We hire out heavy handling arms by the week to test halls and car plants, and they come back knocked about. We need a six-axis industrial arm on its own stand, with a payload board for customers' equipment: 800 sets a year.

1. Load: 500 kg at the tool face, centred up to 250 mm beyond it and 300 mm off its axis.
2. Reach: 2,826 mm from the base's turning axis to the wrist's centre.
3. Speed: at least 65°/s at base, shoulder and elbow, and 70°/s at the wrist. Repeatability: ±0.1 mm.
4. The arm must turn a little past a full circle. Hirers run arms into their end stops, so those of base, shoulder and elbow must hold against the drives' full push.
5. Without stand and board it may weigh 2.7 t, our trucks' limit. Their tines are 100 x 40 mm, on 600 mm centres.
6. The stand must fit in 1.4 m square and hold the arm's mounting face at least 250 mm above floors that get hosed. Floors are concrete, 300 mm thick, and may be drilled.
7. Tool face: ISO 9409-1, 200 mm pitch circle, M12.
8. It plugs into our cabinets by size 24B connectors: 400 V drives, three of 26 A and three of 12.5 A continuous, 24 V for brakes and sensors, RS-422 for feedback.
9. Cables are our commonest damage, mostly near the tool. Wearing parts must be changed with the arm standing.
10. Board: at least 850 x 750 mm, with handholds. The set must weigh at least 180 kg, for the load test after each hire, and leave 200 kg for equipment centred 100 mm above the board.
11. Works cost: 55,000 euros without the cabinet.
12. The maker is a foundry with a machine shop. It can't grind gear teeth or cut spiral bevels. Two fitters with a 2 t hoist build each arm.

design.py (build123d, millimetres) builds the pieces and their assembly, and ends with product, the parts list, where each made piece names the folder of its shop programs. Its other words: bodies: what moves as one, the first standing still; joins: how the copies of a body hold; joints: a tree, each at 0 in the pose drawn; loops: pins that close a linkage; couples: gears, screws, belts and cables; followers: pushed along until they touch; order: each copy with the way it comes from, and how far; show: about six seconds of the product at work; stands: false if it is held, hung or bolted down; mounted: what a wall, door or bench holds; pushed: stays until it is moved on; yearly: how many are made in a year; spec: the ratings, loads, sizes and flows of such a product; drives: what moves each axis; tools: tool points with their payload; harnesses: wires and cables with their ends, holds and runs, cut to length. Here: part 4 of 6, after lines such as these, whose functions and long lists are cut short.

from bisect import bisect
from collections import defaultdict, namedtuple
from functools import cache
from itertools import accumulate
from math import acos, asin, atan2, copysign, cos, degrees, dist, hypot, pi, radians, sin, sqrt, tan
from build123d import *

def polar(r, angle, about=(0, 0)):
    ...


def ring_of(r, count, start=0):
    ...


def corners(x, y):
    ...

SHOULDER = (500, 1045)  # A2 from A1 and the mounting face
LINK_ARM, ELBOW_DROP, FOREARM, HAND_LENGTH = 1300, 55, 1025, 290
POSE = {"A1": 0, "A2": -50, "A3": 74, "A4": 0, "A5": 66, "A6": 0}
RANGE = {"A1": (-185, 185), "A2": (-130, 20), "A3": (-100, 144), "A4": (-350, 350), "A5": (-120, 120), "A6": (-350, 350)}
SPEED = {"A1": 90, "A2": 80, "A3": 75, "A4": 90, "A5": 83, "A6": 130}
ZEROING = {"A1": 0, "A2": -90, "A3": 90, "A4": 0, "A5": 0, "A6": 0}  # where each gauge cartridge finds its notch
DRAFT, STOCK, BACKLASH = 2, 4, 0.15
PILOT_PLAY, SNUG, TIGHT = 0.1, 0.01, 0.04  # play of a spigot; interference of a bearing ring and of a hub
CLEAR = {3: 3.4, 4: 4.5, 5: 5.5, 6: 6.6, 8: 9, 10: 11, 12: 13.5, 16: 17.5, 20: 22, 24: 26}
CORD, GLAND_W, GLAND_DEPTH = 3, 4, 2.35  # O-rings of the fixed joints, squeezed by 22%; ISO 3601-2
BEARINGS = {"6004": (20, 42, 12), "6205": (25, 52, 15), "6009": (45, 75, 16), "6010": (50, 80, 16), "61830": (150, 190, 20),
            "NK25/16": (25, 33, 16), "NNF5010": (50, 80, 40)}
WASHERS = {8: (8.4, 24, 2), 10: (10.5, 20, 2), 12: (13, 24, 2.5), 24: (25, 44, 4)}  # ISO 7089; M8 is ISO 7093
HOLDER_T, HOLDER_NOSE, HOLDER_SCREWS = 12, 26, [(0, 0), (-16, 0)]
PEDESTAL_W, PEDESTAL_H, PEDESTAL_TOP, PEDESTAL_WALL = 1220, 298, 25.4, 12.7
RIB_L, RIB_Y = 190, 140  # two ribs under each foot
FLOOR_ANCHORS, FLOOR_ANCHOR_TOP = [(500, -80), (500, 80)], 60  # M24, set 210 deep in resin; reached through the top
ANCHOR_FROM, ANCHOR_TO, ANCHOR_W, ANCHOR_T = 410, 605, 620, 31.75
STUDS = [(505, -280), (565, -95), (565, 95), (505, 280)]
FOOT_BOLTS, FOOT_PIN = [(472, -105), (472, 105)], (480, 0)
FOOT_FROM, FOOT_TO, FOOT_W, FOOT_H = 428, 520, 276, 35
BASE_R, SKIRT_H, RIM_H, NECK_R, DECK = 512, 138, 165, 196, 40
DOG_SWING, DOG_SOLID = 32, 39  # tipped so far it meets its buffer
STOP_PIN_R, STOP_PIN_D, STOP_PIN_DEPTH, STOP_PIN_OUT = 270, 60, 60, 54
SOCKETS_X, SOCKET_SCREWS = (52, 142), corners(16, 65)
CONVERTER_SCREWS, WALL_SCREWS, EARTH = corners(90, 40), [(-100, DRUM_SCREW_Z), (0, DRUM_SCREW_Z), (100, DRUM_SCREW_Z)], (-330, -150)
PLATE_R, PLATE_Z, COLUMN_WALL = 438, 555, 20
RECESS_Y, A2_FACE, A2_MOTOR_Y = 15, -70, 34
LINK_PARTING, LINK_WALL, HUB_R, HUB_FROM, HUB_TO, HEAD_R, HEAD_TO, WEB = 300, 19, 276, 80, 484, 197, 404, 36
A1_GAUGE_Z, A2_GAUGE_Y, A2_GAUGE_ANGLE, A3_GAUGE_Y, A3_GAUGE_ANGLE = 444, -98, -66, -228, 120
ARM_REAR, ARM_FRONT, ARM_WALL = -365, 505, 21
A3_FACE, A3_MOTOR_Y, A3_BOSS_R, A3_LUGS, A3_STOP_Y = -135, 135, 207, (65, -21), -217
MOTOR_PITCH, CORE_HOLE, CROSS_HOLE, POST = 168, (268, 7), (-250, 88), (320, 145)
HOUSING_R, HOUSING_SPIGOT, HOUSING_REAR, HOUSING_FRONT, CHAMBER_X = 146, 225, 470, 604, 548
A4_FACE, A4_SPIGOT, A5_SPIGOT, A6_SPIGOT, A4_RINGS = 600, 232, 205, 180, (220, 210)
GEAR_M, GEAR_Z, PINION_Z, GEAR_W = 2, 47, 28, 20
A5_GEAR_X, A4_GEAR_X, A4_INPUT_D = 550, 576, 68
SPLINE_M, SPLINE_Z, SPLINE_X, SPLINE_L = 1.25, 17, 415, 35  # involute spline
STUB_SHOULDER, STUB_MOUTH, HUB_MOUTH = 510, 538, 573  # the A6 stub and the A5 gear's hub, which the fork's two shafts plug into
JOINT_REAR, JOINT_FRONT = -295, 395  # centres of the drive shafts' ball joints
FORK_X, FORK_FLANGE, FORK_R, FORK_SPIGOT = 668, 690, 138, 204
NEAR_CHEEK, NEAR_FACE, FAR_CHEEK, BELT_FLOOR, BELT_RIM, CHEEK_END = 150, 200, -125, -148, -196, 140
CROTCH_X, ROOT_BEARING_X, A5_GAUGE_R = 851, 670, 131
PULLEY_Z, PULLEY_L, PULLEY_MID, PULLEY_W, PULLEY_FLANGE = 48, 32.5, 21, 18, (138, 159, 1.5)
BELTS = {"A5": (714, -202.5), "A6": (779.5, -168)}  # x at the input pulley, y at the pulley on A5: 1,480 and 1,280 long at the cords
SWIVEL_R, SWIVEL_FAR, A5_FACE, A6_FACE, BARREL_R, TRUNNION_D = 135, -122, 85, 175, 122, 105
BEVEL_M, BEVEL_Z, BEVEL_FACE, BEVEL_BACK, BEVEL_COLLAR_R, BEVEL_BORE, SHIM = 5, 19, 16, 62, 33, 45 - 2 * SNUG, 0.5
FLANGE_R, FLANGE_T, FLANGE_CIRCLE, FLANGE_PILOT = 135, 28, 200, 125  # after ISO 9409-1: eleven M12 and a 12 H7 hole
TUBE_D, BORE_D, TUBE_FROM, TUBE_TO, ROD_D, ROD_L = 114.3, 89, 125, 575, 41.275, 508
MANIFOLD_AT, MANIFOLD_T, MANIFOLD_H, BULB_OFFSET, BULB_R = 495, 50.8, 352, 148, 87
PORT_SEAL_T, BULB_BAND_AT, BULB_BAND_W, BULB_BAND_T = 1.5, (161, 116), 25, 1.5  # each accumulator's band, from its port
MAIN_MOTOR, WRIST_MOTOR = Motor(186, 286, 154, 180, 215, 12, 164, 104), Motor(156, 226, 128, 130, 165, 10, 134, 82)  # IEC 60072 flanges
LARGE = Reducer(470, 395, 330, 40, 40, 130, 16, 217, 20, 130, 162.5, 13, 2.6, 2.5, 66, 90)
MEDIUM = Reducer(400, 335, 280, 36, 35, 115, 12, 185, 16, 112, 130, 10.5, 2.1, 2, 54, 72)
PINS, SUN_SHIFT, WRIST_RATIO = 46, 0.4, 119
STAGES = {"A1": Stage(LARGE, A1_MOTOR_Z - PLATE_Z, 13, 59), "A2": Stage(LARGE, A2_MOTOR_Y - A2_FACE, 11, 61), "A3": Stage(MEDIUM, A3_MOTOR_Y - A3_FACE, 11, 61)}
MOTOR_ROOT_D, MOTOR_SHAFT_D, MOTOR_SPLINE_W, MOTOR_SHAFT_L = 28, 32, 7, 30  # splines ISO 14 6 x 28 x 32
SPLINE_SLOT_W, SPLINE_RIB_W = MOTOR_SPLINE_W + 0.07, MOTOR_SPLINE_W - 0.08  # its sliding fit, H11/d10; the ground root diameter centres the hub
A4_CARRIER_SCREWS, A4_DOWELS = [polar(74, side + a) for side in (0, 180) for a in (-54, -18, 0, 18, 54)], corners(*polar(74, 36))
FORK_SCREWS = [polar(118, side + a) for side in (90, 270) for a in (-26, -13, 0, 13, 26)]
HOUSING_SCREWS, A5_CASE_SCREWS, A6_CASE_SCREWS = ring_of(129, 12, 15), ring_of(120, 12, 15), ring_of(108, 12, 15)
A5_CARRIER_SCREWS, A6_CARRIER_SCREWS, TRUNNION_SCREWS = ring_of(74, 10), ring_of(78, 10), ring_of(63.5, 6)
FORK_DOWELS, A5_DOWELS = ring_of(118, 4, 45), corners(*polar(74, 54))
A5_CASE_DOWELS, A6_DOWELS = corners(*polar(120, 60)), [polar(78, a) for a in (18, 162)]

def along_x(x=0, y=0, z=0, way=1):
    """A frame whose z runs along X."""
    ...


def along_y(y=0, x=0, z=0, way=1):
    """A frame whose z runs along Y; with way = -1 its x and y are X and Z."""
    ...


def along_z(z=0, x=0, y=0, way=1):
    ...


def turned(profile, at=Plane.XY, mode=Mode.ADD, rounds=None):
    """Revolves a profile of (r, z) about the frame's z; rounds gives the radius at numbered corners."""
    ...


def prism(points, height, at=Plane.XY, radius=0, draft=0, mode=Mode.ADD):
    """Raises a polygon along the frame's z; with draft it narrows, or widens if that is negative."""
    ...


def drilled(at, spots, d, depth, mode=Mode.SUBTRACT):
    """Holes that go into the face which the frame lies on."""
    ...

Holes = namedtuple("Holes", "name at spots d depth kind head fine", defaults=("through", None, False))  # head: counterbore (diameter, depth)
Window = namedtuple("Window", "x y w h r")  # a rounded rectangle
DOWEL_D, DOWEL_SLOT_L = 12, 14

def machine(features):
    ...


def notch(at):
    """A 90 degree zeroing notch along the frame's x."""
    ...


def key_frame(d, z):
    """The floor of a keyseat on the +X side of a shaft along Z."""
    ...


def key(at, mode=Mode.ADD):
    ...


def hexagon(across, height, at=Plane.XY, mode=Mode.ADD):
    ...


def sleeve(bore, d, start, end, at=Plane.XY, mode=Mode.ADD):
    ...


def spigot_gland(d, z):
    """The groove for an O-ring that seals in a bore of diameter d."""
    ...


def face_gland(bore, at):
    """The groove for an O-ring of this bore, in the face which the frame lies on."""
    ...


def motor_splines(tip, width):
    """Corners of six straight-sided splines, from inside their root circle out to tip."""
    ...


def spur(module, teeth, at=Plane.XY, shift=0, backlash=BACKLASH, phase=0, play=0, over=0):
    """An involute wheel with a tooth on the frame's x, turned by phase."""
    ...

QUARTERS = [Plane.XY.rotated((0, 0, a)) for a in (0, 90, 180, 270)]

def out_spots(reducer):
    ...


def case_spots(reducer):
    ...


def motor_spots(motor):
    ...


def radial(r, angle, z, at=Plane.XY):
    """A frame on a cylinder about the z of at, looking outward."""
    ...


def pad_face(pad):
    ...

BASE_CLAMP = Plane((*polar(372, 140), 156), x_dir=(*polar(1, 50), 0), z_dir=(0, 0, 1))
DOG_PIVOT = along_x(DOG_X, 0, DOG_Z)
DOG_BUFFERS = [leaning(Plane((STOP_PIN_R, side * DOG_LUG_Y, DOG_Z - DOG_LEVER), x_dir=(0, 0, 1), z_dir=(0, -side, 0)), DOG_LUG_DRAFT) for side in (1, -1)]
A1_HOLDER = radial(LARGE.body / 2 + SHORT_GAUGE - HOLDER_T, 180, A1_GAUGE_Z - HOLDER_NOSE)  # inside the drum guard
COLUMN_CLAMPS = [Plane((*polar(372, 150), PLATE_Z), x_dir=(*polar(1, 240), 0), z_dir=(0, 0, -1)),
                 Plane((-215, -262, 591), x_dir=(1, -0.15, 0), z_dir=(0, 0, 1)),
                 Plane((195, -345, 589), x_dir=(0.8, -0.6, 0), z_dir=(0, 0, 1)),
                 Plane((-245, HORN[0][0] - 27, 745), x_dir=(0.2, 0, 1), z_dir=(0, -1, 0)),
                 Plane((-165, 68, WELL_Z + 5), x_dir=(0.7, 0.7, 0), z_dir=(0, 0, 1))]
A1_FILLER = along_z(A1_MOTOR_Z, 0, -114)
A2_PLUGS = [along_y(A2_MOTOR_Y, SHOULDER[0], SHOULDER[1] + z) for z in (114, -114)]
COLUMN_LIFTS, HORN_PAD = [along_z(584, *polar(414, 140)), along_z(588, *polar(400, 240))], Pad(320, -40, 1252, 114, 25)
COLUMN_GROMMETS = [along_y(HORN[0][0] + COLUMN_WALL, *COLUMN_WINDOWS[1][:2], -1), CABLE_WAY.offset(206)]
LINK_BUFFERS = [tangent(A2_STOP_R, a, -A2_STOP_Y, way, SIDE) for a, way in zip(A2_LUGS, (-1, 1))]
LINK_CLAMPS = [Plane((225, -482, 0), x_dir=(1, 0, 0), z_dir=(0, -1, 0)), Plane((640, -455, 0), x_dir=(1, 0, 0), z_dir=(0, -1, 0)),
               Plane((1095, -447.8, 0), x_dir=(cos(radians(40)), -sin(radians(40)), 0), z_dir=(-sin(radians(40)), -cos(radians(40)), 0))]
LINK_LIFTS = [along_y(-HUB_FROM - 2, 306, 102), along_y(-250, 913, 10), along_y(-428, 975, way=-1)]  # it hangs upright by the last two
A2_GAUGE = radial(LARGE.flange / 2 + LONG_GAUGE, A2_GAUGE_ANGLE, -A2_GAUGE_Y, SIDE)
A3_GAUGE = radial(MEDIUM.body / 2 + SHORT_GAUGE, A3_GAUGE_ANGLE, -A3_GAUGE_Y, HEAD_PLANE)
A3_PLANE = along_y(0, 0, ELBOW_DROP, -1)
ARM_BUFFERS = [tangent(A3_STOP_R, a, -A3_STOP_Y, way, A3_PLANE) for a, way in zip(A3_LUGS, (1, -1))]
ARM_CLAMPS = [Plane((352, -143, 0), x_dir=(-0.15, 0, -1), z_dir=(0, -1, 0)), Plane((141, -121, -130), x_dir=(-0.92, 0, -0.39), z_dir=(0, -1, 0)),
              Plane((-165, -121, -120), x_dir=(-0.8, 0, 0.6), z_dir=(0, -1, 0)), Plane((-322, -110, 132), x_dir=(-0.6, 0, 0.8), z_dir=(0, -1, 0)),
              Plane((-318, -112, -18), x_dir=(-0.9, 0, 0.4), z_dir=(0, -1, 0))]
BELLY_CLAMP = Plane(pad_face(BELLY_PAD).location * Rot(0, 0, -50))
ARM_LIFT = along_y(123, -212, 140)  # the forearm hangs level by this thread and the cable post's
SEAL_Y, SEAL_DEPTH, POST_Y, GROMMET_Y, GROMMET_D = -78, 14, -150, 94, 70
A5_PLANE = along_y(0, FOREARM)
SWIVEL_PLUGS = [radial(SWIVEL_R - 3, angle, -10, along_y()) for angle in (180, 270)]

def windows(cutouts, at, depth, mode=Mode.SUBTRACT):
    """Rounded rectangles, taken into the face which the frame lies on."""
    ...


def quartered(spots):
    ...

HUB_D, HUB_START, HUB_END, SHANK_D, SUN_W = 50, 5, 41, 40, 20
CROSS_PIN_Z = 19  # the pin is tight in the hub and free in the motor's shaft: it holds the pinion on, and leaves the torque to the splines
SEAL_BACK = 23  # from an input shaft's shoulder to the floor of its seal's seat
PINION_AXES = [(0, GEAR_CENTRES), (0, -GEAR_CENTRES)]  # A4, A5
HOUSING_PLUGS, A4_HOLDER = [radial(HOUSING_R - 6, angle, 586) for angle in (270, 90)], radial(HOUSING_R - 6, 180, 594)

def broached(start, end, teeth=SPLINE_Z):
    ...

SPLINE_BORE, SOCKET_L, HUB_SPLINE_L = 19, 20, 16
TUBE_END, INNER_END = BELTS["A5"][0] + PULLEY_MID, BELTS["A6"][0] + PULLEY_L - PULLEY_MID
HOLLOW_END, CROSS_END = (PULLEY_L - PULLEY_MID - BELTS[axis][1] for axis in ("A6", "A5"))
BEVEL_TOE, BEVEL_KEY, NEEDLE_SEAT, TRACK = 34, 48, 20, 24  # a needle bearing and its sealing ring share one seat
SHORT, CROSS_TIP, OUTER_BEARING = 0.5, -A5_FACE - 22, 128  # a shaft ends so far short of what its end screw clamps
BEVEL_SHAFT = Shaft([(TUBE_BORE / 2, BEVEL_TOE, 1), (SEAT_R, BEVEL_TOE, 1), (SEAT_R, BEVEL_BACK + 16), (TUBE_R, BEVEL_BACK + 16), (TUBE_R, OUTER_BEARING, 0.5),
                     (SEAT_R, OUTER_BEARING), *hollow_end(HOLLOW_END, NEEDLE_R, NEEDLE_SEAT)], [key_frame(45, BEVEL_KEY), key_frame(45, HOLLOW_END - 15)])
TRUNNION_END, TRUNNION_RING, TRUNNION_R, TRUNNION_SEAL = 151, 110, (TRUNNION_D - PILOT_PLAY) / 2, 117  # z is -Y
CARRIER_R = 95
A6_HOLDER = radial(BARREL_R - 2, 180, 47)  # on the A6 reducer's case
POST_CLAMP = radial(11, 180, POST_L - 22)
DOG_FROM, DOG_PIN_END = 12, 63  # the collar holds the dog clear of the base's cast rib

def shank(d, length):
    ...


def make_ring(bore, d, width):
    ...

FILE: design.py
def make_bulb_clamp():
    """Two bands back to back, round the cylinder and an accumulator, each drawn shut by a bolt through its ears."""
    with BuildPart() as part:  # the bolts are drawn in one with the ears
        prism([(TUBE_D / 2 - 3, -15), (BULB_OFFSET - BULB_R + 3, -15), (BULB_OFFSET - BULB_R + 3, 15), (TUBE_D / 2 - 3, 15)], BULB_BAND_W)
        for x, r, angle in ((0, TUBE_D / 2, -90), (BULB_OFFSET, BULB_R, -130)):
            ears = radial(r, angle, BULB_BAND_W / 2, along_z(0, x))
            sleeve(0, 2 * (r + BULB_BAND_T), 0, BULB_BAND_W, along_z(0, x))
            for y in (-9, 4):
                prism([(-BULB_BAND_W / 2, y), (BULB_BAND_W / 2, y), (BULB_BAND_W / 2, y + 5), (-BULB_BAND_W / 2, y + 5)], 18, ears)
            turned([(0, -15), (5, -15), (5, -9), (3, -9), (3, 14), (0, 14)], Plane(ears.location * along_y(z=10).location))
            sleeve(0, 2 * r, 0, BULB_BAND_W, along_z(0, x), Mode.SUBTRACT)
    return part.part


def make_pressure_gauge():
    with BuildPart() as part:
        shank(12, 12)
        hexagon(17, 12)
        turned([(0, 12), (26, 12, 2), (26, 38, 1), (23, 38), (23, 36), (0, 36)])
    return part.part


def make_filling_valve():
    with BuildPart() as part:
        shank(12, 12)
        hexagon(17, 9)
        turned([(0, 9), (9, 9), (9, 32, 1), (0, 32)])
    return part.part


def make_panel_socket():
    """Size 24B bulkhead housing with its insert and two locking levers."""
    with BuildPart() as part:
        windows([Window(0, 0, 43, 140, 4)], along_z(4), 4, Mode.ADD)
        windows([Window(0, 0, 43, 120, 5)], along_z(28), 24, Mode.ADD)
        windows([Window(0, 0, 34, 106, 6)], Plane.XY, 12, Mode.ADD)
        windows([Window(side * 24.5, y, 6, 22, 2) for side in (1, -1) for y in (42, -42)], along_z(52), 44, Mode.ADD)
        drilled(along_z(4), SOCKET_SCREWS, CLEAR[4], 4)
    return part.part


def make_plug_hood():
    with BuildPart() as part:
        prism([(-60, 28), (60, 28), (60, 112), (40, 134), (-60, 134)], 42.8, along_x(-21.4), 5)
        hexagon(41, 14, along_y(-60, 0, 102, -1))
        turned([(0, 14), (19, 14), (19, 36, 5), (0, 36)], along_y(-60, 0, 102, -1))
    return part.part


# ---------------------------------------------------------------- servomotors: flange on z = 0, shaft toward -z
def motor_rooms(motor):
    """Where the stator, rear bearing, brake and resolver begin."""
    return 36, motor.length - 96, motor.length - 78, motor.length - 36


def motor_sockets(motor):
    """Mouths of the power socket and the resolver socket."""
    side = motor.side / 2
    if motor is MAIN_MOTOR:
        return [along_x(side + 36, y, 140) for y in (-19, 25)]
    return [along_z(118, side + 18, y, -1) for y in (-20, 20)]


def make_motor_housing(motor):
    side, (stator, bearing, brake, resolver) = motor.side / 2, motor_rooms(motor)
    with BuildPart() as part:
        prism(corners(side, side), motor.length - 34)
        chamfer(part.edges().filter_by(Axis.Z), 11)
        for x, y in motor_spots(motor):  # flutes for the flange screws
            windows([Window(x + copysign(17, x), y + copysign(17, y), 60, 60, 13)], along_z(motor.length), motor.length - 18)
        prism(ring_of(motor.cap / 2 / cos(pi / 8), 8, 22.5) if motor is WRIST_MOTOR else corners(motor.cap / 2, motor.cap / 2), 34, along_z(motor.length - 34), 8)
        drilled(along_z(motor.length), motor_spots(motor), 26, 40)
        turned([(0, -4), ((motor.spigot - PILOT_PLAY) / 2, -4, 0.6), ((motor.spigot - PILOT_PLAY) / 2, 0), (0, 0)])
        windows([Window(0, 140 if motor is MAIN_MOTOR else 160, 84, 70 if motor is MAIN_MOTOR else 56, 8)], along_x(side + (22 if motor is MAIN_MOTOR else 36)), 38, Mode.ADD)
        for at, d in zip(motor_sockets(motor), (40 if motor is MAIN_MOTOR else 26, 26)):
            sleeve(0, d, -16, 0, at)
        drilled(along_z(18), motor_spots(motor), CLEAR[motor.screw], 18)
        inner = motor.rotor / 2
        turned([(0, -4), (17.6, -4), (17.6, 8), (36, 8), (36, 25), (inner + 8, 25), (inner + 8, stator), (motor.stator / 2, stator), (motor.stator / 2, bearing - 6),
                (36, bearing - 6), (36, brake), (inner + 8, brake), (inner + 8, resolver), (30, resolver), (30, motor.length - 6), (0, motor.length - 6)], mode=Mode.SUBTRACT)
    return part.part


def make_motor_rotor(motor):
    stator, bearing, brake, resolver = motor_rooms(motor)
    with BuildPart() as part:
        turned([(0, -HUB_START), (17.5, -HUB_START), (17.5, stator), (motor.rotor / 2, stator), (motor.rotor / 2, bearing - 8), (17.5, bearing - 8), (17.5, resolver),
                (10, resolver), (10, motor.length - 10), (0, motor.length - 10)])
        if motor is MAIN_MOTOR:
            sleeve(0, MOTOR_ROOT_D - 0.04, -MOTOR_SHAFT_L, 0)
            prism(motor_splines(MOTOR_SHAFT_D / 2, SPLINE_RIB_W), MOTOR_SHAFT_L, along_z(-MOTOR_SHAFT_L))
            sleeve(0, 8.4, -20, 20, along_x(z=-CROSS_PIN_Z), Mode.SUBTRACT)
        else:
            sleeve(0, 30, -15, 0)
            extrude(spur(SPLINE_M, SPLINE_Z, along_z(-15), backlash=0.05), SPLINE_L, dir=(0, 0, -1))
    return part.part


def make_motor_stator(motor):
    stator, bearing, *_ = motor_rooms(motor)
    return make_ring(motor.rotor + 2, motor.stator, bearing - 6 - stator)


def make_motor_brake(motor):
    return make_ring(36, motor.rotor + 16, 40)


# ---------------------------------------------------------------- two-stage cycloidal reducers: mounting face on z = 0, output toward +z
RING_Z = -8  # the O-ring on a reducer's spigot
CASE_NOTCHES = {LARGE: [radial(LARGE.body / 2, 180 + ZEROING["A1"], PLATE_Z - A1_GAUGE_Z), radial(LARGE.flange / 2, A2_GAUGE_ANGLE - ZEROING["A2"], A2_FACE - A2_GAUGE_Y)],
                MEDIUM: [radial(MEDIUM.body / 2, A3_GAUGE_ANGLE + ZEROING["A3"], A3_FACE - A3_GAUGE_Y)]}


def reducer_levels(reducer):
    """Where the planets, the rear flange, the two discs and the output flange begin, and a disc's width."""
    planets = 1 - reducer.spigot_l
    width = 25 if reducer is LARGE else 22.8
    first = planets + 50
    return planets, planets + 18, first, first + width + 1, first + 2 * width + 3, width


def crank_spots(reducer):
    return ring_of(reducer.crank_r, 3)


def main_bearing(reducer):
    return reducer.carrier - 20, reducer.body - 32, 26


def make_reducer_case(reducer):
    planets, rear, first, second, front, width = reducer_levels(reducer)
    body_r, seat_r = (reducer.body - PILOT_PLAY) / 2, main_bearing(reducer)[1] / 2
    with BuildPart() as part:
        turned([(seat_r, -reducer.spigot_l), (body_r, -reducer.spigot_l, 1.5), (body_r, 0), (reducer.flange / 2, 0), (reducer.flange / 2, reducer.flange_t, 1),
                (body_r, reducer.flange_t), (body_r, reducer.height - 8, 2), (seat_r, reducer.height - 8), (seat_r, front), (reducer.pin_r + 2, front),
                (reducer.pin_r + 2, first - 2), (seat_r, first - 2)])
        with Locations(along_z(first - 1)), PolarLocations(reducer.pin_r, PINS):
            Cylinder(reducer.pin_d / 2, front - first, align=(Align.CENTER, Align.CENTER, Align.MIN))
        drilled(along_z(reducer.flange_t), case_spots(reducer), CLEAR[reducer.case_screw], reducer.flange_t)
        spigot_gland(reducer.body, RING_Z)
        for angle in (90, 270):  # oil plugs
            hexagon(19, 7, radial(body_r - 1, angle, reducer.flange_t + 28))
        for at in CASE_NOTCHES[reducer]:
            notch(at)
    return part.part


def post_spots(reducer, start=60):
    return ring_of(0.62 * reducer.pin_r, 3, start)


def make_reducer_carrier(reducer):
    planets, rear, first, second, front, width = reducer_levels(reducer)
    seat_d, pilot_r = main_bearing(reducer)[0] - 0.1, (reducer.carrier - PILOT_PLAY) / 2
    with BuildPart() as part:
        turned([(22, rear), (pilot_r, rear), (pilot_r, first - 28.2), (seat_d / 2, first - 28.2), (seat_d / 2, first - 2), (22, first - 2)])
        turned([(0, front), (seat_d / 2, front), (seat_d / 2, front + 26.2), (pilot_r, front + 26.2), (pilot_r, reducer.height, 1), (0, reducer.height)])
        for x, y in post_spots(reducer):
            sleeve(0, reducer.cam, first - 2, front, along_z(0, x, y))
        drilled(along_z(front + 14), crank_spots(reducer), 36.1, front + 14 - rear)
        drilled(along_z(reducer.height), out_spots(reducer), reducer.out_screw, 1.7 * reducer.out_screw)
    return part.part


def make_reducer_crank(axis):
    reducer, teeth = STAGES[axis].reducer, STAGES[axis].planet
    planets, rear, first, second, front, width = reducer_levels(reducer)
    with BuildPart() as part:
        extrude(spur(reducer.module, teeth, along_z(planets), -SUN_SHIFT, phase=180 + 180 / teeth), 16, dir=(0, 0, 1))
        sleeve(0, 36, planets, front + 13.8)
        for z, side in ((first, 1), (second, -1)):
            sleeve(0, reducer.cam, z, z + width, along_z(0, side * reducer.throw))
    return part.part


def make_cycloid_disc(reducer, side):
    """Its lobes, one fewer than the case has pins, roll on these; the second disc runs half a turn behind the first."""
    r, throw, width = reducer.pin_r, reducer.throw, reducer_levels(reducer)[-1]

    def rim(t):
        centre = Vector(r * cos(t) - throw * cos(PINS * t), r * sin(t) - throw * sin(PINS * t))
        normal = Vector(r * cos(t) - PINS * throw * cos(PINS * t), r * sin(t) - PINS * throw * sin(PINS * t)).normalized()
        return (centre - normal * (reducer.pin_d / 2 + BACKLASH)) * side

    steps = (0, 0.03, 0.07, 0.13, 0.22, 0.35, 0.5, 0.65, 0.78, 0.87, 0.93, 0.97, 1)
    with BuildPart() as part:
        with BuildSketch():
            with BuildLine():
                add([Edge.make_spline([rim(2 * pi * (lobe + step) / (PINS - 1)) for step in steps]) for lobe in range(PINS - 1)])
            make_face()
        extrude(amount=width, dir=(0, 0, 1))
        drilled(along_z(width), crank_spots(reducer), reducer.cam + 0.1, width)
        drilled(along_z(width), post_spots(reducer), reducer.cam + 2 * throw + 2, width)
        drilled(along_z(width), [(0, 0)], 50, width)
    return part.part


# ---------------------------------------------------------------- single-stage cycloidal reducers of the wrist
# Each has two tapered roller bearings back to back. The rated load tilts A4 with 5.4 kN m, which is 68 kN on each, against a static rating near 280 kN.
Pair = namedtuple("Pair", "bore outside width first second")
WRIST_BEARINGS = {"A4": Pair(170, 218, 24, 8, 34), "A5": Pair(170, 218, 24, 4, 34), "A6": Pair(152, 192, 25, 2, 30)}
WRIST_RACE, A6_RACE = WRIST_BEARINGS["A4"].bore / 2, WRIST_BEARINGS["A6"].bore / 2


def wrist_case(axis, profile):
    _, outside, width, first, second = WRIST_BEARINGS[axis]
    turned(profile)
    for z in (first, second):
        sleeve(0, outside, z, z + width, mode=Mode.SUBTRACT)
    sleeve(0, outside - 12, first, second, mode=Mode.SUBTRACT)


def wrist_carrier(axis, profile):
    bore, _, width, first, second = WRIST_BEARINGS[axis]
    turned(profile)
    sleeve(bore - 6, bore + 12, first + width + 0.05, second - 0.05)


def make_a4_case():
    with BuildPart() as part:
        wrist_case("A4", [(WRIST_RACE + 0.3, 6.3), (130, 6.3, 1), (130, 38), (135, 38, 2), (135, 68, 1), (FORK_SPIGOT / 2, 68, 0.8), (FORK_SPIGOT / 2, 63),
                          (38.05, 63), (38.05, 59), (WRIST_RACE + 0.3, 59)])
        drilled(along_z(63), A4_CARRIER_SCREWS, 20, 4)
        drilled(along_z(68), FORK_SCREWS, 12, 26)
        drilled(along_z(68), FORK_DOWELS, DOWEL_D, 20)
        face_gland(A4_RINGS[1], along_z(68))
        notch(radial(130, 180 - ZEROING["A4"], A4_HOLDER.origin.Z + HOLDER_NOSE - A4_FACE))
    return part.part


def make_a4_carrier():
    pilot_r = (A4_SPIGOT - PILOT_PLAY) / 2
    with BuildPart() as part:
        wrist_carrier("A4", [(38.05, 0), (pilot_r, 0, 0.6), (pilot_r, 6), (WRIST_RACE - 0.05, 6), (WRIST_RACE - 0.05, 58), (38.05, 58)])
        face_gland(A4_RINGS[0], along_z(way=-1))
        drilled(along_z(way=-1), A4_DOWELS, DOWEL_D, 19)
        machine([Holes("screws", along_z(58), A4_CARRIER_SCREWS, CLEAR[12], 58, head=(19, 12))])
    return part.part


def make_a4_input():
    with BuildPart() as part:
        turned([(26.5, -25), (A4_INPUT_D / 2, -25, 0.8), (A4_INPUT_D / 2, -2), (38, -2), (38, 63), (26.5, 63)])
        key(key_frame(A4_INPUT_D, -13.2))
    return part.part


def make_a5_case():
    pilot_r = (A5_SPIGOT - PILOT_PLAY) / 2
    with BuildPart() as part:
        wrist_case("A5", [(WRIST_RACE + 0.3, -14), (25.05, -14), (25.05, -20), (pilot_r, -20, 1), (pilot_r, 0), (SWIVEL_R, 0, 1), (SWIVEL_R, 60, 2), (WRIST_RACE + 0.3, 60)])
        spigot_gland(A5_SPIGOT, RING_Z)
        drilled(along_z(way=-1), A5_CASE_DOWELS, DOWEL_D, 21)
        notch(along_z(60, *polar(A5_GAUGE_R, 180 - ZEROING["A5"])))
        machine([Holes("screws", along_z(60), A5_CASE_SCREWS, CLEAR[10], 60, head=(17, 18))])
    return part.part


def make_a5_carrier():
    with BuildPart() as part:
        wrist_carrier("A5", [(25.05, -13), (WRIST_RACE - 0.05, -13), (WRIST_RACE - 0.05, 60.3), (90, 60.3), (90, 65, 0.8), (25, 65, 0.8), (25, 57), (10, 57),
                             (10, 27.2), (25.05, 27.2)])
        drilled(along_z(65), A5_CARRIER_SCREWS, 12, 26)
        drilled(along_z(65), A5_DOWELS, DOWEL_D, 18)
    return part.part


def make_a5_input():
    with BuildPart() as part:
        floor = -CROSS_TIP - A5_FACE
        turned([(SPLINE_BORE / 2, -19, 3), (25, -19), (25, 27), (CLEAR[8] / 2, 27), (CLEAR[8] / 2, floor), (SPLINE_BORE / 2, floor)])
        broached(-19, floor)
    return part.part


def make_a6_case():
    pilot_r = (A6_SPIGOT - PILOT_PLAY) / 2
    with BuildPart() as part:
        wrist_case("A6", [(27.55, -15), (pilot_r, -15, 1), (pilot_r, 0), (BARREL_R, 0, 1), (BARREL_R, 57, 2), (A6_RACE + 0.3, 57), (A6_RACE + 0.3, 1), (27.55, 1)])
        spigot_gland(A6_SPIGOT, RING_Z)
        drilled(along_z(57), A6_CASE_SCREWS, CLEAR[10], 57)
        with BuildSketch(along_z(36)):  # flutes for the screws' heads
            with PolarLocations(118, 12, 15):
                SlotCenterToCenter(20, 18)
        extrude(amount=21, mode=Mode.SUBTRACT)
        prism(corners(25, 25), 5, A6_HOLDER, mode=Mode.SUBTRACT)
        drilled(A6_HOLDER, HOLDER_SCREWS, 6, 15)
    return part.part


def make_a6_carrier():
    top = HAND_LENGTH - FLANGE_T - A6_FACE
    with BuildPart() as part:
        wrist_carrier("A6", [(27.55, 1.3), (A6_RACE - 0.05, 1.3), (A6_RACE - 0.05, 57.3), (CARRIER_R - 0.02, 57.3), (CARRIER_R - 0.02, top, 1), (0, top),
                             (0, 40.2), (27.55, 40.2)])
        drilled(along_z(top), A6_CARRIER_SCREWS, 12, 24)
        drilled(along_z(top), A6_DOWELS, DOWEL_D, 18)
    return part.part


def make_a6_input():
    with BuildPart() as part:
        turned([(0, BEVEL_TOE - A6_FACE), (22.5, BEVEL_TOE - A6_FACE, 1), (22.5, BEVEL_BACK - A6_FACE), (27.5, BEVEL_BACK - A6_FACE), (27.5, 40), (0, 40)])
        key(key_frame(45, BEVEL_KEY - A6_FACE), Mode.SUBTRACT)
    return part.part


# ---------------------------------------------------------------- drive shafts with two plunging ball joints, greased for life under clamped boots
SHAFT_SPAN, BALL_TRACK, HUB_REACH = JOINT_FRONT - JOINT_REAR + 3, 19, 55
BOOT_WALL, BOOT_BAND_W = 2.5, 8
HUB_CUFF, SHAFT_CUFF = [(30, -1), (29, -2), (29, -10), (30, -11)], [(12, -49), (11, -50), (11, -58), (12, -59)]  # grooves for the boot: radius, z from the joint's centre
BOOT_FOLDS = [(30, 0, 0), *((r, z, 0) for r, z in HUB_CUFF), (30, -14, 0), (20, -22, 0.3), (26, -29, 0.5), (15, -36, 0.75), (20, -42, 0.9), (12, -48, 1),
              *((r, z, 1) for r, z in SHAFT_CUFF), (12, -60, 1)]  # inner radius, z, share of the bend


def make_joint_hub():
    """The joint's centre is the origin; the splined bore opens toward +z."""
    with BuildPart() as part:
        turned([(19.1, -13, 3), (30, -13, 1), *reversed(HUB_CUFF), (30, 18, 4), (20, 18), (20, HUB_REACH, 1), (0, HUB_REACH), (0, 14), (19.1, 14)])
        drilled(along_z(-13, way=-1), ring_of(BALL_TRACK, 6), 12.3, 27)
        extrude(spur(SPLINE_M, SPLINE_Z, along_z(HUB_REACH - SPLINE_L), backlash=0.08, play=0.15), SPLINE_L, dir=(0, 0, 1), mode=Mode.SUBTRACT)
    return part.part


def make_joint_boot(drop):
    """In its hub's frame, on a shaft whose ends lie so far apart sideways; it bends toward x."""
    bend, pivot = degrees(asin(drop / SHAFT_SPAN)), (sqrt(SHAFT_SPAN ** 2 - drop ** 2) - JOINT_FRONT + JOINT_REAR) / 2
    with BuildPart() as part:
        for wall, mode in ((BOOT_WALL, Mode.ADD), (0, Mode.SUBTRACT)):
            add(Solid.make_loft([Wire.make_circle(r + wall, Plane(Pos(0, 0, pivot * share) * Rot(0, -bend * share, 0) * Pos(0, 0, z))) for r, z, share in BOOT_FOLDS], ruled=True), mode=mode)
    return part.part


def make_boot_band(cuff):
    seat = 2 * (min(cuff)[0] + BOOT_WALL)
    return make_ring(seat - 0.6, seat + 1, BOOT_BAND_W)


def make_drive_shaft():
    end = [(0, 12), (12, 12, 4), *SHAFT_CUFF]
    with BuildPart() as part:
        turned([(r, side * (SHAFT_SPAN / 2 + z), *chamfer) for side in (-1, 1) for r, z, *chamfer in end[::-side]])
        for z in (-SHAFT_SPAN / 2, SHAFT_SPAN / 2):
            turned([(0, -7), (17.6, -7), (18.9, -1.5), (18.9, 1.5), (17.6, 7), (0, 7)], along_z(z))
            with Locations(along_z(z)), PolarLocations(BALL_TRACK, 6):
                Sphere(6, rotation=(0, 90, 0))
    return part.part


# ---------------------------------------------------------------- where the copies go, and in which order
BASE = Location((0, 0, PEDESTAL_H + ANCHOR_T), (0, 0, 180))
LINK = BASE * Location((SHOULDER[0], 0, SHOULDER[1]), (0, POSE["A2"], 0))
ARM = LINK * Location((LINK_ARM, 0, 0), (0, POSE["A3"], 0)) * Pos(0, 0, -ELBOW_DROP)
HAND = ARM * Location((FOREARM, 0, 0), (0, POSE["A5"], 0))
FLIP = Rot(180, 0, 0)

PLACES, BODIES = defaultdict(list), defaultdict(list)
JOINS, JOINTS, COUPLES, DRIVES, ORDER = [], [], [], [], []


def on(frame, at=Plane.XY):
    return frame * at.location


def lift(frame, z):
    return frame * Pos(0, 0, z)


def spin(frame, angle):
    return frame * Rot(0, 0, angle)


def point(frame, *xyz):
    return [round(v, 3) for v in (frame * Pos(*(xyz or (0, 0, 0)))).position]


def way(frame, *xyz):
    return [round(v, 7) for v in (frame * Pos(*(xyz or (0, 0, 1)))).position - frame.position]


def many(piece, moves_with, places):
    """Places copies of a piece on a body, and gives their names."""
    first = len(PLACES[piece]) + 1
    PLACES[piece] += places
    names = [f"{piece}-{k}" for k in range(first, len(PLACES[piece]) + 1)]
    BODIES[moves_with] += names
    return names


def one(piece, moves_with, place):
    return many(piece, moves_with, [place])[0]


def step(copies, frame, travel, direction=(0, 0, 1)):
    return {"put": [copies] if isinstance(copies, str) else copies, "from": way(frame, *direction), "travel": travel}


def aside(name, steps, frame, travel, direction=(0, 0, 1)):
    """A group that is built on the bench and then fitted."""
    return [{"group": name, "steps": steps}, step("@" + name, frame, travel, direction)]


def fit(piece, moves_with, place, travel=60):
    return step(one(piece, moves_with, place), place, travel)


def screws(d, length, moves_with, frame, spots):
    return step(many(f"Screw M{d}x{length}", moves_with, [frame * Pos(*spot) for spot in spots]), frame, length + 10)


def washers(d, moves_with, frame, spots):
    """Washers under screws or nuts that bear on this frame."""
    return step(many(f"Washer M{d}", moves_with, [frame * Pos(*spot, -WASHERS[d][2]) for spot in spots]), frame, 10)


def washered_screws(d, length, moves_with, frame, spots=((0, 0),)):
    return [washers(d, moves_with, frame, spots), screws(d, length, moves_with, frame, spots)]


def dowels(moves_with, frame, spots, depth, tight_in):
    pins = many("Pull dowel", moves_with, [frame * Pos(*spot, -depth) for spot in spots])
    press(*((pin, tight_in) for pin in pins))
    return step(pins, frame, 80)


def circlip(name, moves_with, face, travel=80):
    """A circlip in front of a ring's face."""
    return fit(name, moves_with, lift(face, 0.05), travel)


def pressed(piece, moves_with, place, onto, travel=60):
    copy = one(piece, moves_with, place)
    press((copy, onto))
    return step(copy, place, travel)


def gauge_holder(moves_with, frame):
    top = lift(frame, HOLDER_T)
    return [fit("Gauge holder", moves_with, frame), screws(6, 25, moves_with, top, HOLDER_SCREWS), fit("Short gauge cartridge", moves_with, top * Pos(HOLDER_NOSE, 0))]


def o_ring(bore, moves_with, place, cord=CORD, travel=40):
    return fit(f"O-ring {bore}x{cord}", moves_with, place, travel)


def spigot_ring(d, moves_with, frame):
    """The O-ring on a reducer's spigot of diameter d."""
    return o_ring(d - 5, moves_with, lift(frame, RING_Z) * FLIP)


def tucked(copies, frame, spots, rise):
    """Screws and washers under an overhang come in from the nearest of four sides, and then go straight home."""
    sides = defaultdict(list)
    for name, (x, y) in zip(copies, spots):
        sides[round(degrees(atan2(y, x)) / 90) % 4].append(name)
    return [{"put": names, "path": [way(frame, 0, 0, rise), way(frame, *polar(600, 90 * side), 0)]} for side, names in sides.items()]


def tucked_screws(d, length, moves_with, frame, spots):
    return tucked(screws(d, length, moves_with, frame, spots)["put"], frame, spots, length + 10)


def tucked_washers(d, moves_with, frame, spots):
    return tucked(washers(d, moves_with, frame, spots)["put"], frame, spots, 20)


def hinge(name, on_body, frame, moves=None, **more):
    JOINTS.append({"name": name, "type": "hinge", "on": on_body, "moves": moves or name, "at": point(frame), "axis": way(frame), **more})


def main_axis(name, on_body, moves, frame):
    hinge(name, on_body, frame, moves, range=[end - POSE[name] for end in RANGE[name]])


def couple(follows, drive, ratio, between, **more):
    COUPLES.append({"follows": follows, "drive": drive, "ratio": ratio, "between": between, **more})


def press(*pairs):
    JOINS.extend([a, b, "press"] for a, b in pairs)


def bearing(size, place, shaft, housing):
    """Both rings of a bearing; shaft and housing are (body, copy)."""
    name = "Bearing " + size
    rings = [one(name + " inner", shaft[0], place), one(name + " outer", housing[0], place)]
    press((rings[0], shaft[1]), (rings[1], housing[1]))
    return rings


def servomotor(motor, moves_with, axis, housing, rotor):
    name, (stator, rear, brake, resolver) = "Main motor" if motor is MAIN_MOTOR else "Wrist motor", motor_rooms(motor)
    return [one(name, moves_with, housing), one(name + " rotor", axis + " rotor", rotor), one(name + " stator", moves_with, lift(housing, stator)),
            one(name + " brake", moves_with, lift(housing, brake)), one(name + " resolver", moves_with, lift(housing, resolver)),
            *many(name + " bearing", moves_with, [lift(housing, 8), lift(housing, rear)])]


# Each motor's stall torque and the peak that its drive allows for the gearing's sake, in N m
TORQUE = {"A1": (48, 145), "A2": (48, 132), "A3": (48, 88), "A4": (22, 45), "A5": (22, 45), "A6": (22, 45)}
EFFICIENCY = 0.85


def drive(axis, motor, ratio, **more):
    rated, peak = (round(t * ratio * EFFICIENCY, -1) for t in TORQUE[axis])
    DRIVES.append({"joint": axis, "by": motor[:2], "rated": rated, "peak": peak, "speed": SPEED[axis], "brake": True, **more})


def main_drive(axis, frame, case_body, carrier_body, sense):
    """Reducer, pinion and motor of A1, A2 or A3: the steps that fit the reducer, its case screws, its carrier screws and the motor."""
    reducer, reach, sun, planet = STAGES[axis]
    ratio = 1 + PINS * planet / sun
    name, angle = "Large reducer" if reducer is LARGE else "Elbow reducer", sense * POSE[axis]
    planets, rear, first, second, front, _ = reducer_levels(reducer)
    carrier, motor_face = spin(frame, angle), lift(frame, -reach)
    unit = [one(name + " case", case_body, frame), one(name + " carrier", carrier_body, carrier),
            *many(name + " bearing", case_body, [lift(frame, first - 28), lift(frame, front)]), one(name + " seal", case_body, lift(frame, reducer.height - 18))]
    cranks = []
    for k, spot in enumerate(crank_spots(reducer), 1):
        cranks.append(one(axis + " reducer crank", f"{axis} crank {k}", spin(carrier * Pos(*spot), -PINS * angle)))
        hinge(f"{axis} crank {k}", carrier_body, carrier * Pos(*spot, first - 10))
    for disc, z, side in (("inner disc", first, 1), ("outer disc", second, -1)):
        place = carrier * Pos(*polar(side * reducer.throw, -PINS * angle), z)
        unit.append(one(f"{name} {disc}", f"{axis} {disc}", place))
        hinge(f"{axis} {disc}", f"{axis} crank 1", place * Pos(*crank_spots(reducer)[0], 10),  # it rides on all three cranks and has no stop of its own
              range=sorted(sense * PINS * (end - POSE[axis]) for end in RANGE[axis]))
        couple(f"{axis} {disc}", axis, sense * PINS, [unit[-1], unit[0 if sense > 0 else 1]], unit=True)
    for k, crank in enumerate(cranks, 1):
        couple(f"{axis} crank {k}", axis + " outer disc", -1, [crank, unit[-1]], unit=True)
    shaft = spin(motor_face, ratio * angle)
    motor = servomotor(MAIN_MOTOR, case_body, axis, spin(motor_face * FLIP, 180), shaft * FLIP)
    pinion = one(axis + " pinion", axis + " rotor", shaft)
    hinge(axis + " rotor", case_body, lift(motor_face, -16))
    couple(axis + " rotor", f"{axis} crank 1", -ratio / PINS, [pinion, cranks[0]])
    drive(axis, motor, ratio)
    bench = [{"put": motor}, step(pinion, shaft, 50), pressed("Cross pin", axis + " rotor", on(shaft, along_x(-22.5, 0, CROSS_PIN_Z)), pinion)]
    web = DECK if reducer is LARGE else WEB
    return (aside(axis + " reducer", [{"put": unit + cranks}, spigot_ring(reducer.body, case_body, frame)], frame, 300),
            screws(reducer.case_screw, 70 if reducer is LARGE else 60, case_body, lift(frame, reducer.flange_t), case_spots(reducer)),
            screws(reducer.out_screw, 70 if reducer is LARGE else 60, carrier_body, lift(carrier, reducer.height + web), out_spots(reducer)),
            [o_ring(MAIN_MOTOR.spigot - 10, case_body, lift(motor_face, 6) * FLIP, 5, 600), *aside(axis + " motor", bench, motor_face * FLIP, 600),
             screws(12, 40, case_body, lift(motor_face * FLIP, 18), motor_spots(MAIN_MOTOR))])


def clamp(size, moves_with, frame):
    return fit(size + " conduit clamp", moves_with, frame, 40)


def thread_plugs(moves_with, frame, seats):
    """They close the lifting threads once the hoist rings are out."""
    return [fit("Thread plug", moves_with, on(frame, at), 20) for at in seats]


def retained(moves_with, pin, end=55):
    return [fit("Pin retainer", moves_with, lift(pin, end)), screws(12, 30, moves_with, lift(pin, end + 8), [(0, 0)])]


# Socket screws are of grade 12.9, and of 10.9 where they clamp light alloy, over hardened washers; all are fitted with thread locker.
# pedestal, anchor plates and base. An emergency stop tilts it with up to 85 kN m, which lifts each rear floor anchor with 24 kN.
GROUND = Location()
walls = many("Pedestal wall", "base", [on(on(GROUND, q), along_y(PEDESTAL_WALL - PEDESTAL_W / 2, -PEDESTAL_W / 2, way=-1)) for q in QUARTERS])
ribs = many("Pedestal rib", "base", [on(on(GROUND, q), along_x(x - PEDESTAL_WALL / 2, PEDESTAL_WALL - PEDESTAL_W / 2)) for x in (RIB_Y, -RIB_Y) for q in QUARTERS])
pedestal = one("Pedestal top", "base", lift(GROUND, PEDESTAL_H - PEDESTAL_TOP))
JOINS += [[a, b, "weld"] for a, b in zip(walls[1:] + walls[:1] + ribs, 3 * walls)] + [[plate, pedestal, "weld"] for plate in walls + ribs]  # MAG
feet = many("Pedestal foot", "base", [on(GROUND, q) for q in QUARTERS[-1:] + QUARTERS[:-1]])
JOINS += [[foot, plate, "weld"] for foot, plate in zip(3 * feet, walls + ribs)]  # MAG
floor_anchors = many("Floor anchor", "base", [GROUND * Pos(*spot, FLOOR_ANCHOR_TOP) for spot in quartered(FLOOR_ANCHORS)])
FLOOR_NUTS = lift(GROUND, PEDESTAL_TOP + WASHERS[24][2])
plates = many("Anchor plate", "base", [on(BASE, q.offset(-ANCHOR_T)) for q in QUARTERS])
pins = many("Locating pin", "base", [on(BASE, q) * Pos(*FOOT_PIN, -30) for q in QUARTERS[1::2]])
press(*zip(pins, plates[1::2]))
ORDER += [*(step(wall, GROUND, 300) for wall in walls), step(ribs, GROUND, 300), step(feet, GROUND, 300), step(pedestal, GROUND, 50),
          step(floor_anchors, GROUND, 520), washers(24, "base", FLOOR_NUTS, quartered(FLOOR_ANCHORS)),
          step(many("Floor nut", "base", [FLOOR_NUTS * Pos(*spot) for spot in quartered(FLOOR_ANCHORS)]), GROUND, 300), step(plates, BASE, 50),
          step(many("Anchor stud", "base", [BASE * Pos(*spot, 35) for spot in quartered(STUDS)]), BASE, 100),
          step(many("Anchor nut", "base", [BASE * Pos(*spot) for spot in quartered(STUDS)]), BASE, 50), step(pins, BASE, 50)]

A1 = on(BASE, along_z(PLATE_Z, way=-1))
main_axis("A1", "base", "column", on(BASE, along_z(PLATE_Z - 80)))
unit, case_screws, carrier_screws, a1_motor = main_drive("A1", A1, "column", "base", 1)
DOG = on(BASE, DOG_PIVOT)
hinge("stop dog", "base", lift(DOG, 35), range=[-DOG_SWING, DOG_SWING], holds_by="load")  # the stop pin tips it and its own weight rights it
base, column = one("Base", "base", BASE), one("Column", "column", BASE)
# The column lies on its back while the reducer and then the base are screwed to it; the three are turned over and set down as one,
# on hoist rings in the column's three lifting threads.
anvils = [fit("Stop anvil", "base", on(BASE, at), 25) for at in DOG_BUFFERS]
base_bench = [{"put": [base]}, *anvils, *(pressed("A1 buffer", "base", on(BASE, at), anvil["put"][0], 40) for at, anvil in zip(DOG_BUFFERS, anvils)),
              pressed("Dog pin", "base", DOG, base, 80),
              clamp("Wide", "base", on(BASE, BASE_CLAMP)), screws(8, 12, "base", lift(BASE, 156), [EARTH])]

ORDER += aside("waist", [{"put": [column]}, pressed("Stop pin", "column", A1 * Pos(-STOP_PIN_R, 0), column, 70),
                         *(clamp(size, "column", on(BASE, at)) for size, at in zip(("Wide", "Wide", "Narrow", "Narrow", "Small"), COLUMN_CLAMPS)),
                         *(pressed(piece, "column", on(BASE, at), column, 40) for piece, at in zip(("Conduit grommet", "Small conduit grommet"), COLUMN_GROMMETS)),
                         *(fit("Screw plug", "column", on(BASE, at)) for at in (A1_FILLER, *A2_PLUGS)),
                         *unit, case_screws, *aside("base", base_bench, A1, 300), carrier_screws], BASE, 100)
BOLT_SEATS, bolt_spots = lift(BASE, FOOT_H + WASHERS[24][2]), quartered(FOOT_BOLTS)
ORDER += [*tucked_washers(24, "base", BOLT_SEATS, bolt_spots),
          *tucked(many("Foundation bolt", "base", [BOLT_SEATS * Pos(*spot) for spot in bolt_spots]), BOLT_SEATS, bolt_spots, 80),
          *gauge_holder("base", on(BASE, A1_HOLDER)), fit("Stop dog", "stop dog", lift(DOG, DOG_FROM + 0.6)), *retained("base", DOG, DOG_PIN_END), *a1_motor,
          *thread_plugs("column", BASE, [*COLUMN_LIFTS, pad_face(HORN_PAD)])]

# link arm
A2 = on(BASE, along_y(A2_FACE, *SHOULDER, way=-1))
main_axis("A2", "column", "link arm", lift(A2, 80) * FLIP)
unit, case_screws, carrier_screws, a2_motor = main_drive("A2", A2, "column", "link arm", -1)
link_arm = one("Link arm", "link arm", LINK)
ORDER += [*unit, case_screws, *a2_motor,
          *aside("link arm", [{"put": [link_arm]}, *(fit("Buffer", "link arm", on(LINK, at), 25) for at in LINK_BUFFERS),
                              *(clamp("Narrow", "link arm", on(LINK, at)) for at in LINK_CLAMPS)], A2, 400),
          carrier_screws, fit("Long gauge cartridge", "link arm", on(LINK, A2_GAUGE)), *thread_plugs("link arm", LINK, LINK_LIFTS)]

# forearm
A3 = on(ARM, along_y(A3_FACE, 0, ELBOW_DROP, -1))
main_axis("A3", "link arm", "forearm", lift(A3, 75) * FLIP)
unit, case_screws, carrier_screws, a3_motor = main_drive("A3", A3, "forearm", "link arm", 1)
CABLE_POST, PLUG = on(ARM, along_y(POST_Y, *POST, way=-1)), on(ARM, along_y(A3_MOTOR_Y + 3, *CORE_HOLE))
GROMMETS = [on(ARM, along_y(side * GROMMET_Y, *CROSS_HOLE, way=side)) for side in (-1, 1)]
forearm, core_plug = one("Forearm", "forearm", ARM), one("Core plug", "forearm", PLUG)
press((core_plug, forearm))
ORDER += [*aside("forearm", [{"put": [forearm]}, fit("Shaft seal", "forearm", on(ARM, A3_PLANE.offset(-SEAL_Y - SEAL_DEPTH)), 200),
                             *(pressed("Grommet", "forearm", at, forearm) for at in GROMMETS),
                             *unit, case_screws, *(fit("Buffer", "forearm", on(ARM, at), 25) for at in ARM_BUFFERS),
                             *(clamp(size, "forearm", on(ARM, at)) for size, at in zip(["Narrow"] * 3 + ["Small"] * 3, (*ARM_CLAMPS, BELLY_CLAMP)))], A3 * FLIP, 500),
          carrier_screws, fit("Short gauge cartridge", "link arm", on(LINK, A3_GAUGE)), *thread_plugs("forearm", ARM, [ARM_LIFT]),
          fit("Cable post", "forearm", CABLE_POST), clamp("Narrow", "forearm", on(CABLE_POST, POST_CLAMP))]
press(("Shaft seal-1", forearm))

# wrist: input housing and A4. The gears run in oil behind shaft seals; each gear room has a drain plug and a filler with a relief valve.
A4 = on(ARM, along_x())
A4_REDUCER, GEAR_RATIO = lift(A4, A4_FACE), GEAR_Z / PINION_Z
GEAR = spin(A4, 90 - 12 * 360 / GEAR_Z)  # a gap of the A5 gear meets a tooth of its pinion
TUBE = spin(GEAR, 180)  # its key looks out of the belt room
main_axis("A4", "forearm", "fork", lift(A4_REDUCER, 30))
housing, a5_gear = one("Input housing", "forearm", A4), one("A5 gear", "A5 tube", GEAR)
a4_gear = one("A4 gear", "A4 input", lift(spin(A4, -90), A4_GEAR_X + GEAR_W) * FLIP)
STUBS = {}


def input_shaft(axis, piece, moves_with, spot, shoulder):
    """Fits one of the input housing's three shafts, with its seal and its two bearings, and places the hub of its drive shaft.
    The front bearing is pressed onto the shaft on the bench, and both go into the warm housing as one."""
    frame = A4 * Pos(*spot)
    shaft, hub = one(piece, moves_with, frame), one("Joint hub", moves_with, lift(frame, JOINT_FRONT))
    front, rear = (bearing("6205", lift(frame, x), (moves_with, shaft), ("forearm", housing)) for x in (shoulder - 15, HOUSING_REAR))
    STUBS[axis] = (moves_with, shaft, hub, spot[1])
    return [pressed("Small shaft seal", "forearm", lift(frame, shoulder - SEAL_BACK), housing, 130),
            *aside(piece + " with its bearing", [{"put": [shaft]}, step(front, frame * FLIP, 130)], frame, 220),
            step(rear, frame * FLIP, 100), circlip("Circlip 25", moves_with, lift(frame, HOUSING_REAR) * FLIP)]


def wrist_bearings(axis, moves_with, frame):
    return many(axis + " reducer bearing", moves_with, [lift(frame, z) for z in WRIST_BEARINGS[axis][3:]])


def oil_plugs(moves_with, frame, seats):
    return [fit(piece, moves_with, on(frame, at)) for piece, at in zip(("Screw plug", "Vent plug"), seats)]


gear_bench = [{"put": [a5_gear]}, *(step(bearing("6010", lift(A4, CHAMBER_X - z), ("A5 tube", a5_gear), ("forearm", housing)), A4 * FLIP, 50) for z in (16, 32)),
              circlip("Circlip 50", "A5 tube", lift(A4, CHAMBER_X - 32) * FLIP)]
bench = [{"put": [housing]}, *input_shaft("A6", "A6 stub", "A6 shaft", (0, 0), STUB_SHOULDER), *aside("A5 gear", gear_bench, A4, 120)]
for axis, spot in zip(("A4", "A5"), PINION_AXES):
    bench += input_shaft(axis, axis + " pinion", axis + " pinion", spot, CHAMBER_X)
    hinge(axis + " pinion", "forearm", A4 * Pos(*spot, CHAMBER_X - 8))
bench += oil_plugs("forearm", A4, HOUSING_PLUGS)
unit = [one("A4 reducer case", "fork", A4_REDUCER), one("A4 reducer carrier", "forearm", A4_REDUCER), one("A4 reducer input", "A4 input", spin(A4_REDUCER, -90)),
        *wrist_bearings("A4", "fork", A4_REDUCER)]
press((a4_gear, unit[2]))
for name, x in (("A4 input", HOUSING_FRONT + 20), ("A5 tube", CHAMBER_X - 8), ("A6 shaft", STUB_SHOULDER - 8)):
    hinge(name, "forearm", lift(A4, x))
couple("A4 input", "A4", WRIST_RATIO + 1, [unit[2], unit[0]], unit=True)
couple("A4 pinion", "A4 input", -GEAR_RATIO, [STUBS["A4"][1], a4_gear])
ORDER += [*aside("input housing", bench, A4, 150), *washered_screws(10, 60, "forearm", lift(A4, ARM_FRONT + 40), HOUSING_SCREWS),
          *aside("A4 reducer", [{"put": unit}, step(a4_gear, A4 * FLIP, 40), o_ring(A4_RINGS[0], "forearm", lift(A4_REDUCER, GLAND_DEPTH / 2) * FLIP),
                                dowels("forearm", A4_REDUCER * FLIP, A4_DOWELS, 19, unit[1]), dowels("fork", lift(A4, FORK_X), FORK_DOWELS, 20, unit[0])], A4, 60),
          screws(12, 70, "forearm", lift(A4_REDUCER, 46), A4_CARRIER_SCREWS), o_ring(A4_RINGS[1], "fork", lift(A4, FORK_X - GLAND_DEPTH / 2)),
          *gauge_holder("forearm", on(A4, A4_HOLDER))]

# wrist: swivel housing with the A5 and A6 reducers
A5, A5_FAR, A6 = on(ARM, A5_PLANE), on(ARM, along_y(0, FOREARM, way=-1)), on(HAND, along_x())
A5_CASE, A6_CASE, TRUNNION = on(HAND, along_y(A5_FACE)), lift(A6, A6_FACE), on(HAND, along_y(way=-1))
main_axis("A5", "fork", "swivel", lift(A5, A5_FACE + 30))
main_axis("A6", "swivel", "flange", lift(A6_CASE, 30))
swivel, fork = one("Swivel housing", "swivel", HAND), one("Wrist fork", "fork", ARM)
a5_unit = [one("A5 reducer case", "swivel", A5_CASE), one("A5 reducer carrier", "fork", lift(A5, A5_FACE)), one("A5 reducer input", "cross shaft", lift(A5, A5_FACE)),
           *wrist_bearings("A5", "swivel", A5_CASE)]
a6_unit = [one("A6 reducer case", "swivel", A6_CASE), one("A6 reducer carrier", "flange", A6_CASE), one("A6 reducer input", "A6 input", A6_CASE),
           *wrist_bearings("A6", "swivel", A6_CASE)]
driven_bevel = one("Bevel gear", "A6 input", A6)
swivel_bench = [{"put": [swivel]},
                *aside("A5 reducer", [{"put": a5_unit}, dowels("swivel", A5_CASE * FLIP, A5_CASE_DOWELS, 21, a5_unit[0]), spigot_ring(A5_SPIGOT, "swivel", A5_CASE)], A5, 60),
                screws(10, 60, "swivel", lift(A5_CASE, 42), A5_CASE_SCREWS),
                *aside("A6 reducer", [{"put": a6_unit}, fit("Bevel shim", "A6 input", lift(A6, BEVEL_BACK) * FLIP), fit("Key", "A6 input", on(A6, key_frame(45, BEVEL_KEY)), 10),
                                      step(driven_bevel, A6 * FLIP, 50), spigot_ring(A6_SPIGOT, "swivel", A6_CASE)], A6, 180),
                screws(10, 55, "swivel", lift(A6_CASE, 36), A6_CASE_SCREWS), *oil_plugs("swivel", HAND, SWIVEL_PLUGS)]

HOLLOW = spin(TRUNNION, 3 * 360 / BEVEL_Z)
trunnion, bevel_shaft, driving_bevel = one("Trunnion", "swivel", TRUNNION), one("Bevel shaft", "bevel shaft", HOLLOW), one("Bevel gear", "bevel shaft", HOLLOW)
cross_shaft = one("Cross shaft", "cross shaft", A5_FAR)
press((driven_bevel, a6_unit[2]), (driving_bevel, bevel_shaft))  # they go on hot, at 120 C


def keys(shaft, moves_with, frame):
    return [fit("Key", moves_with, on(frame, at), 10) for at in shaft.keys]


bevel_keys = keys(BEVEL_SHAFT, "bevel shaft", HOLLOW)
inner_rings, outer_rings = (bearing("6009", lift(HOLLOW, z), ("bevel shaft", bevel_shaft), ("swivel", trunnion)) for z in (BEVEL_BACK, OUTER_BEARING))
bevel_bench = [{"put": [bevel_shaft]}, step(inner_rings, HOLLOW * FLIP, 60), fit("Bevel shim", "bevel shaft", lift(HOLLOW, BEVEL_BACK) * FLIP), bevel_keys[0],
               step(driving_bevel, HOLLOW * FLIP, 40), pressed("Needle bearing", "bevel shaft", lift(HOLLOW, HOLLOW_END - NEEDLE_SEAT), bevel_shaft, 30),
               pressed("Sealing ring", "bevel shaft", lift(HOLLOW, HOLLOW_END - 4), bevel_shaft, 30)]
trunnion_bench = [{"put": [trunnion]}, pressed("Large shaft seal", "swivel", lift(TRUNNION, TRUNNION_SEAL), trunnion),
                  step(bearing("61830", lift(TRUNNION, -BELT_FLOOR - 20), ("swivel", trunnion), ("fork", fork)), HOLLOW * FLIP, 100),
                  o_ring(TRUNNION_D - 5, "swivel", lift(TRUNNION, TRUNNION_RING) * FLIP, travel=60), *aside("bevel shaft", bevel_bench, HOLLOW * FLIP, 130),
                  step(outer_rings, HOLLOW, 60), fit("Support ring", "bevel shaft", lift(HOLLOW, OUTER_BEARING + BEARINGS["6009"][2])), bevel_keys[1],
                  step(cross_shaft, HOLLOW * FLIP, 200)]
hinge("cross shaft", "fork", lift(A5, A5_FACE))
hinge("A6 input", "swivel", lift(A6_CASE, -7))
hinge("bevel shaft", "swivel", lift(A5, -BEVEL_BACK - 8))

# wrist: fork, pulleys, rollers and belts
PULLEYS = {"A5 tube": ("Tube pulley", lift(TUBE, TUBE_END) * FLIP), "A6 shaft": ("Shaft pulley", lift(A4, INNER_END - PULLEY_L)),
           "bevel shaft": ("Bevel pulley", lift(HOLLOW, HOLLOW_END - PULLEY_L)), "cross shaft": ("Shaft pulley", lift(A5_FAR, CROSS_END - PULLEY_L))}
pulleys = {name: one(piece, name, place) for name, (piece, place) in PULLEYS.items()}
tube, a6_shaft = one("A5 tube", "A5 tube", TUBE), one("A6 shaft", "A6 shaft", A4)
press((pulleys["A5 tube"], tube), (pulleys["bevel shaft"], bevel_shaft))  # they go on hot
belts = {axis: one(axis + " belt", "fork", ARM) for axis in BELTS}
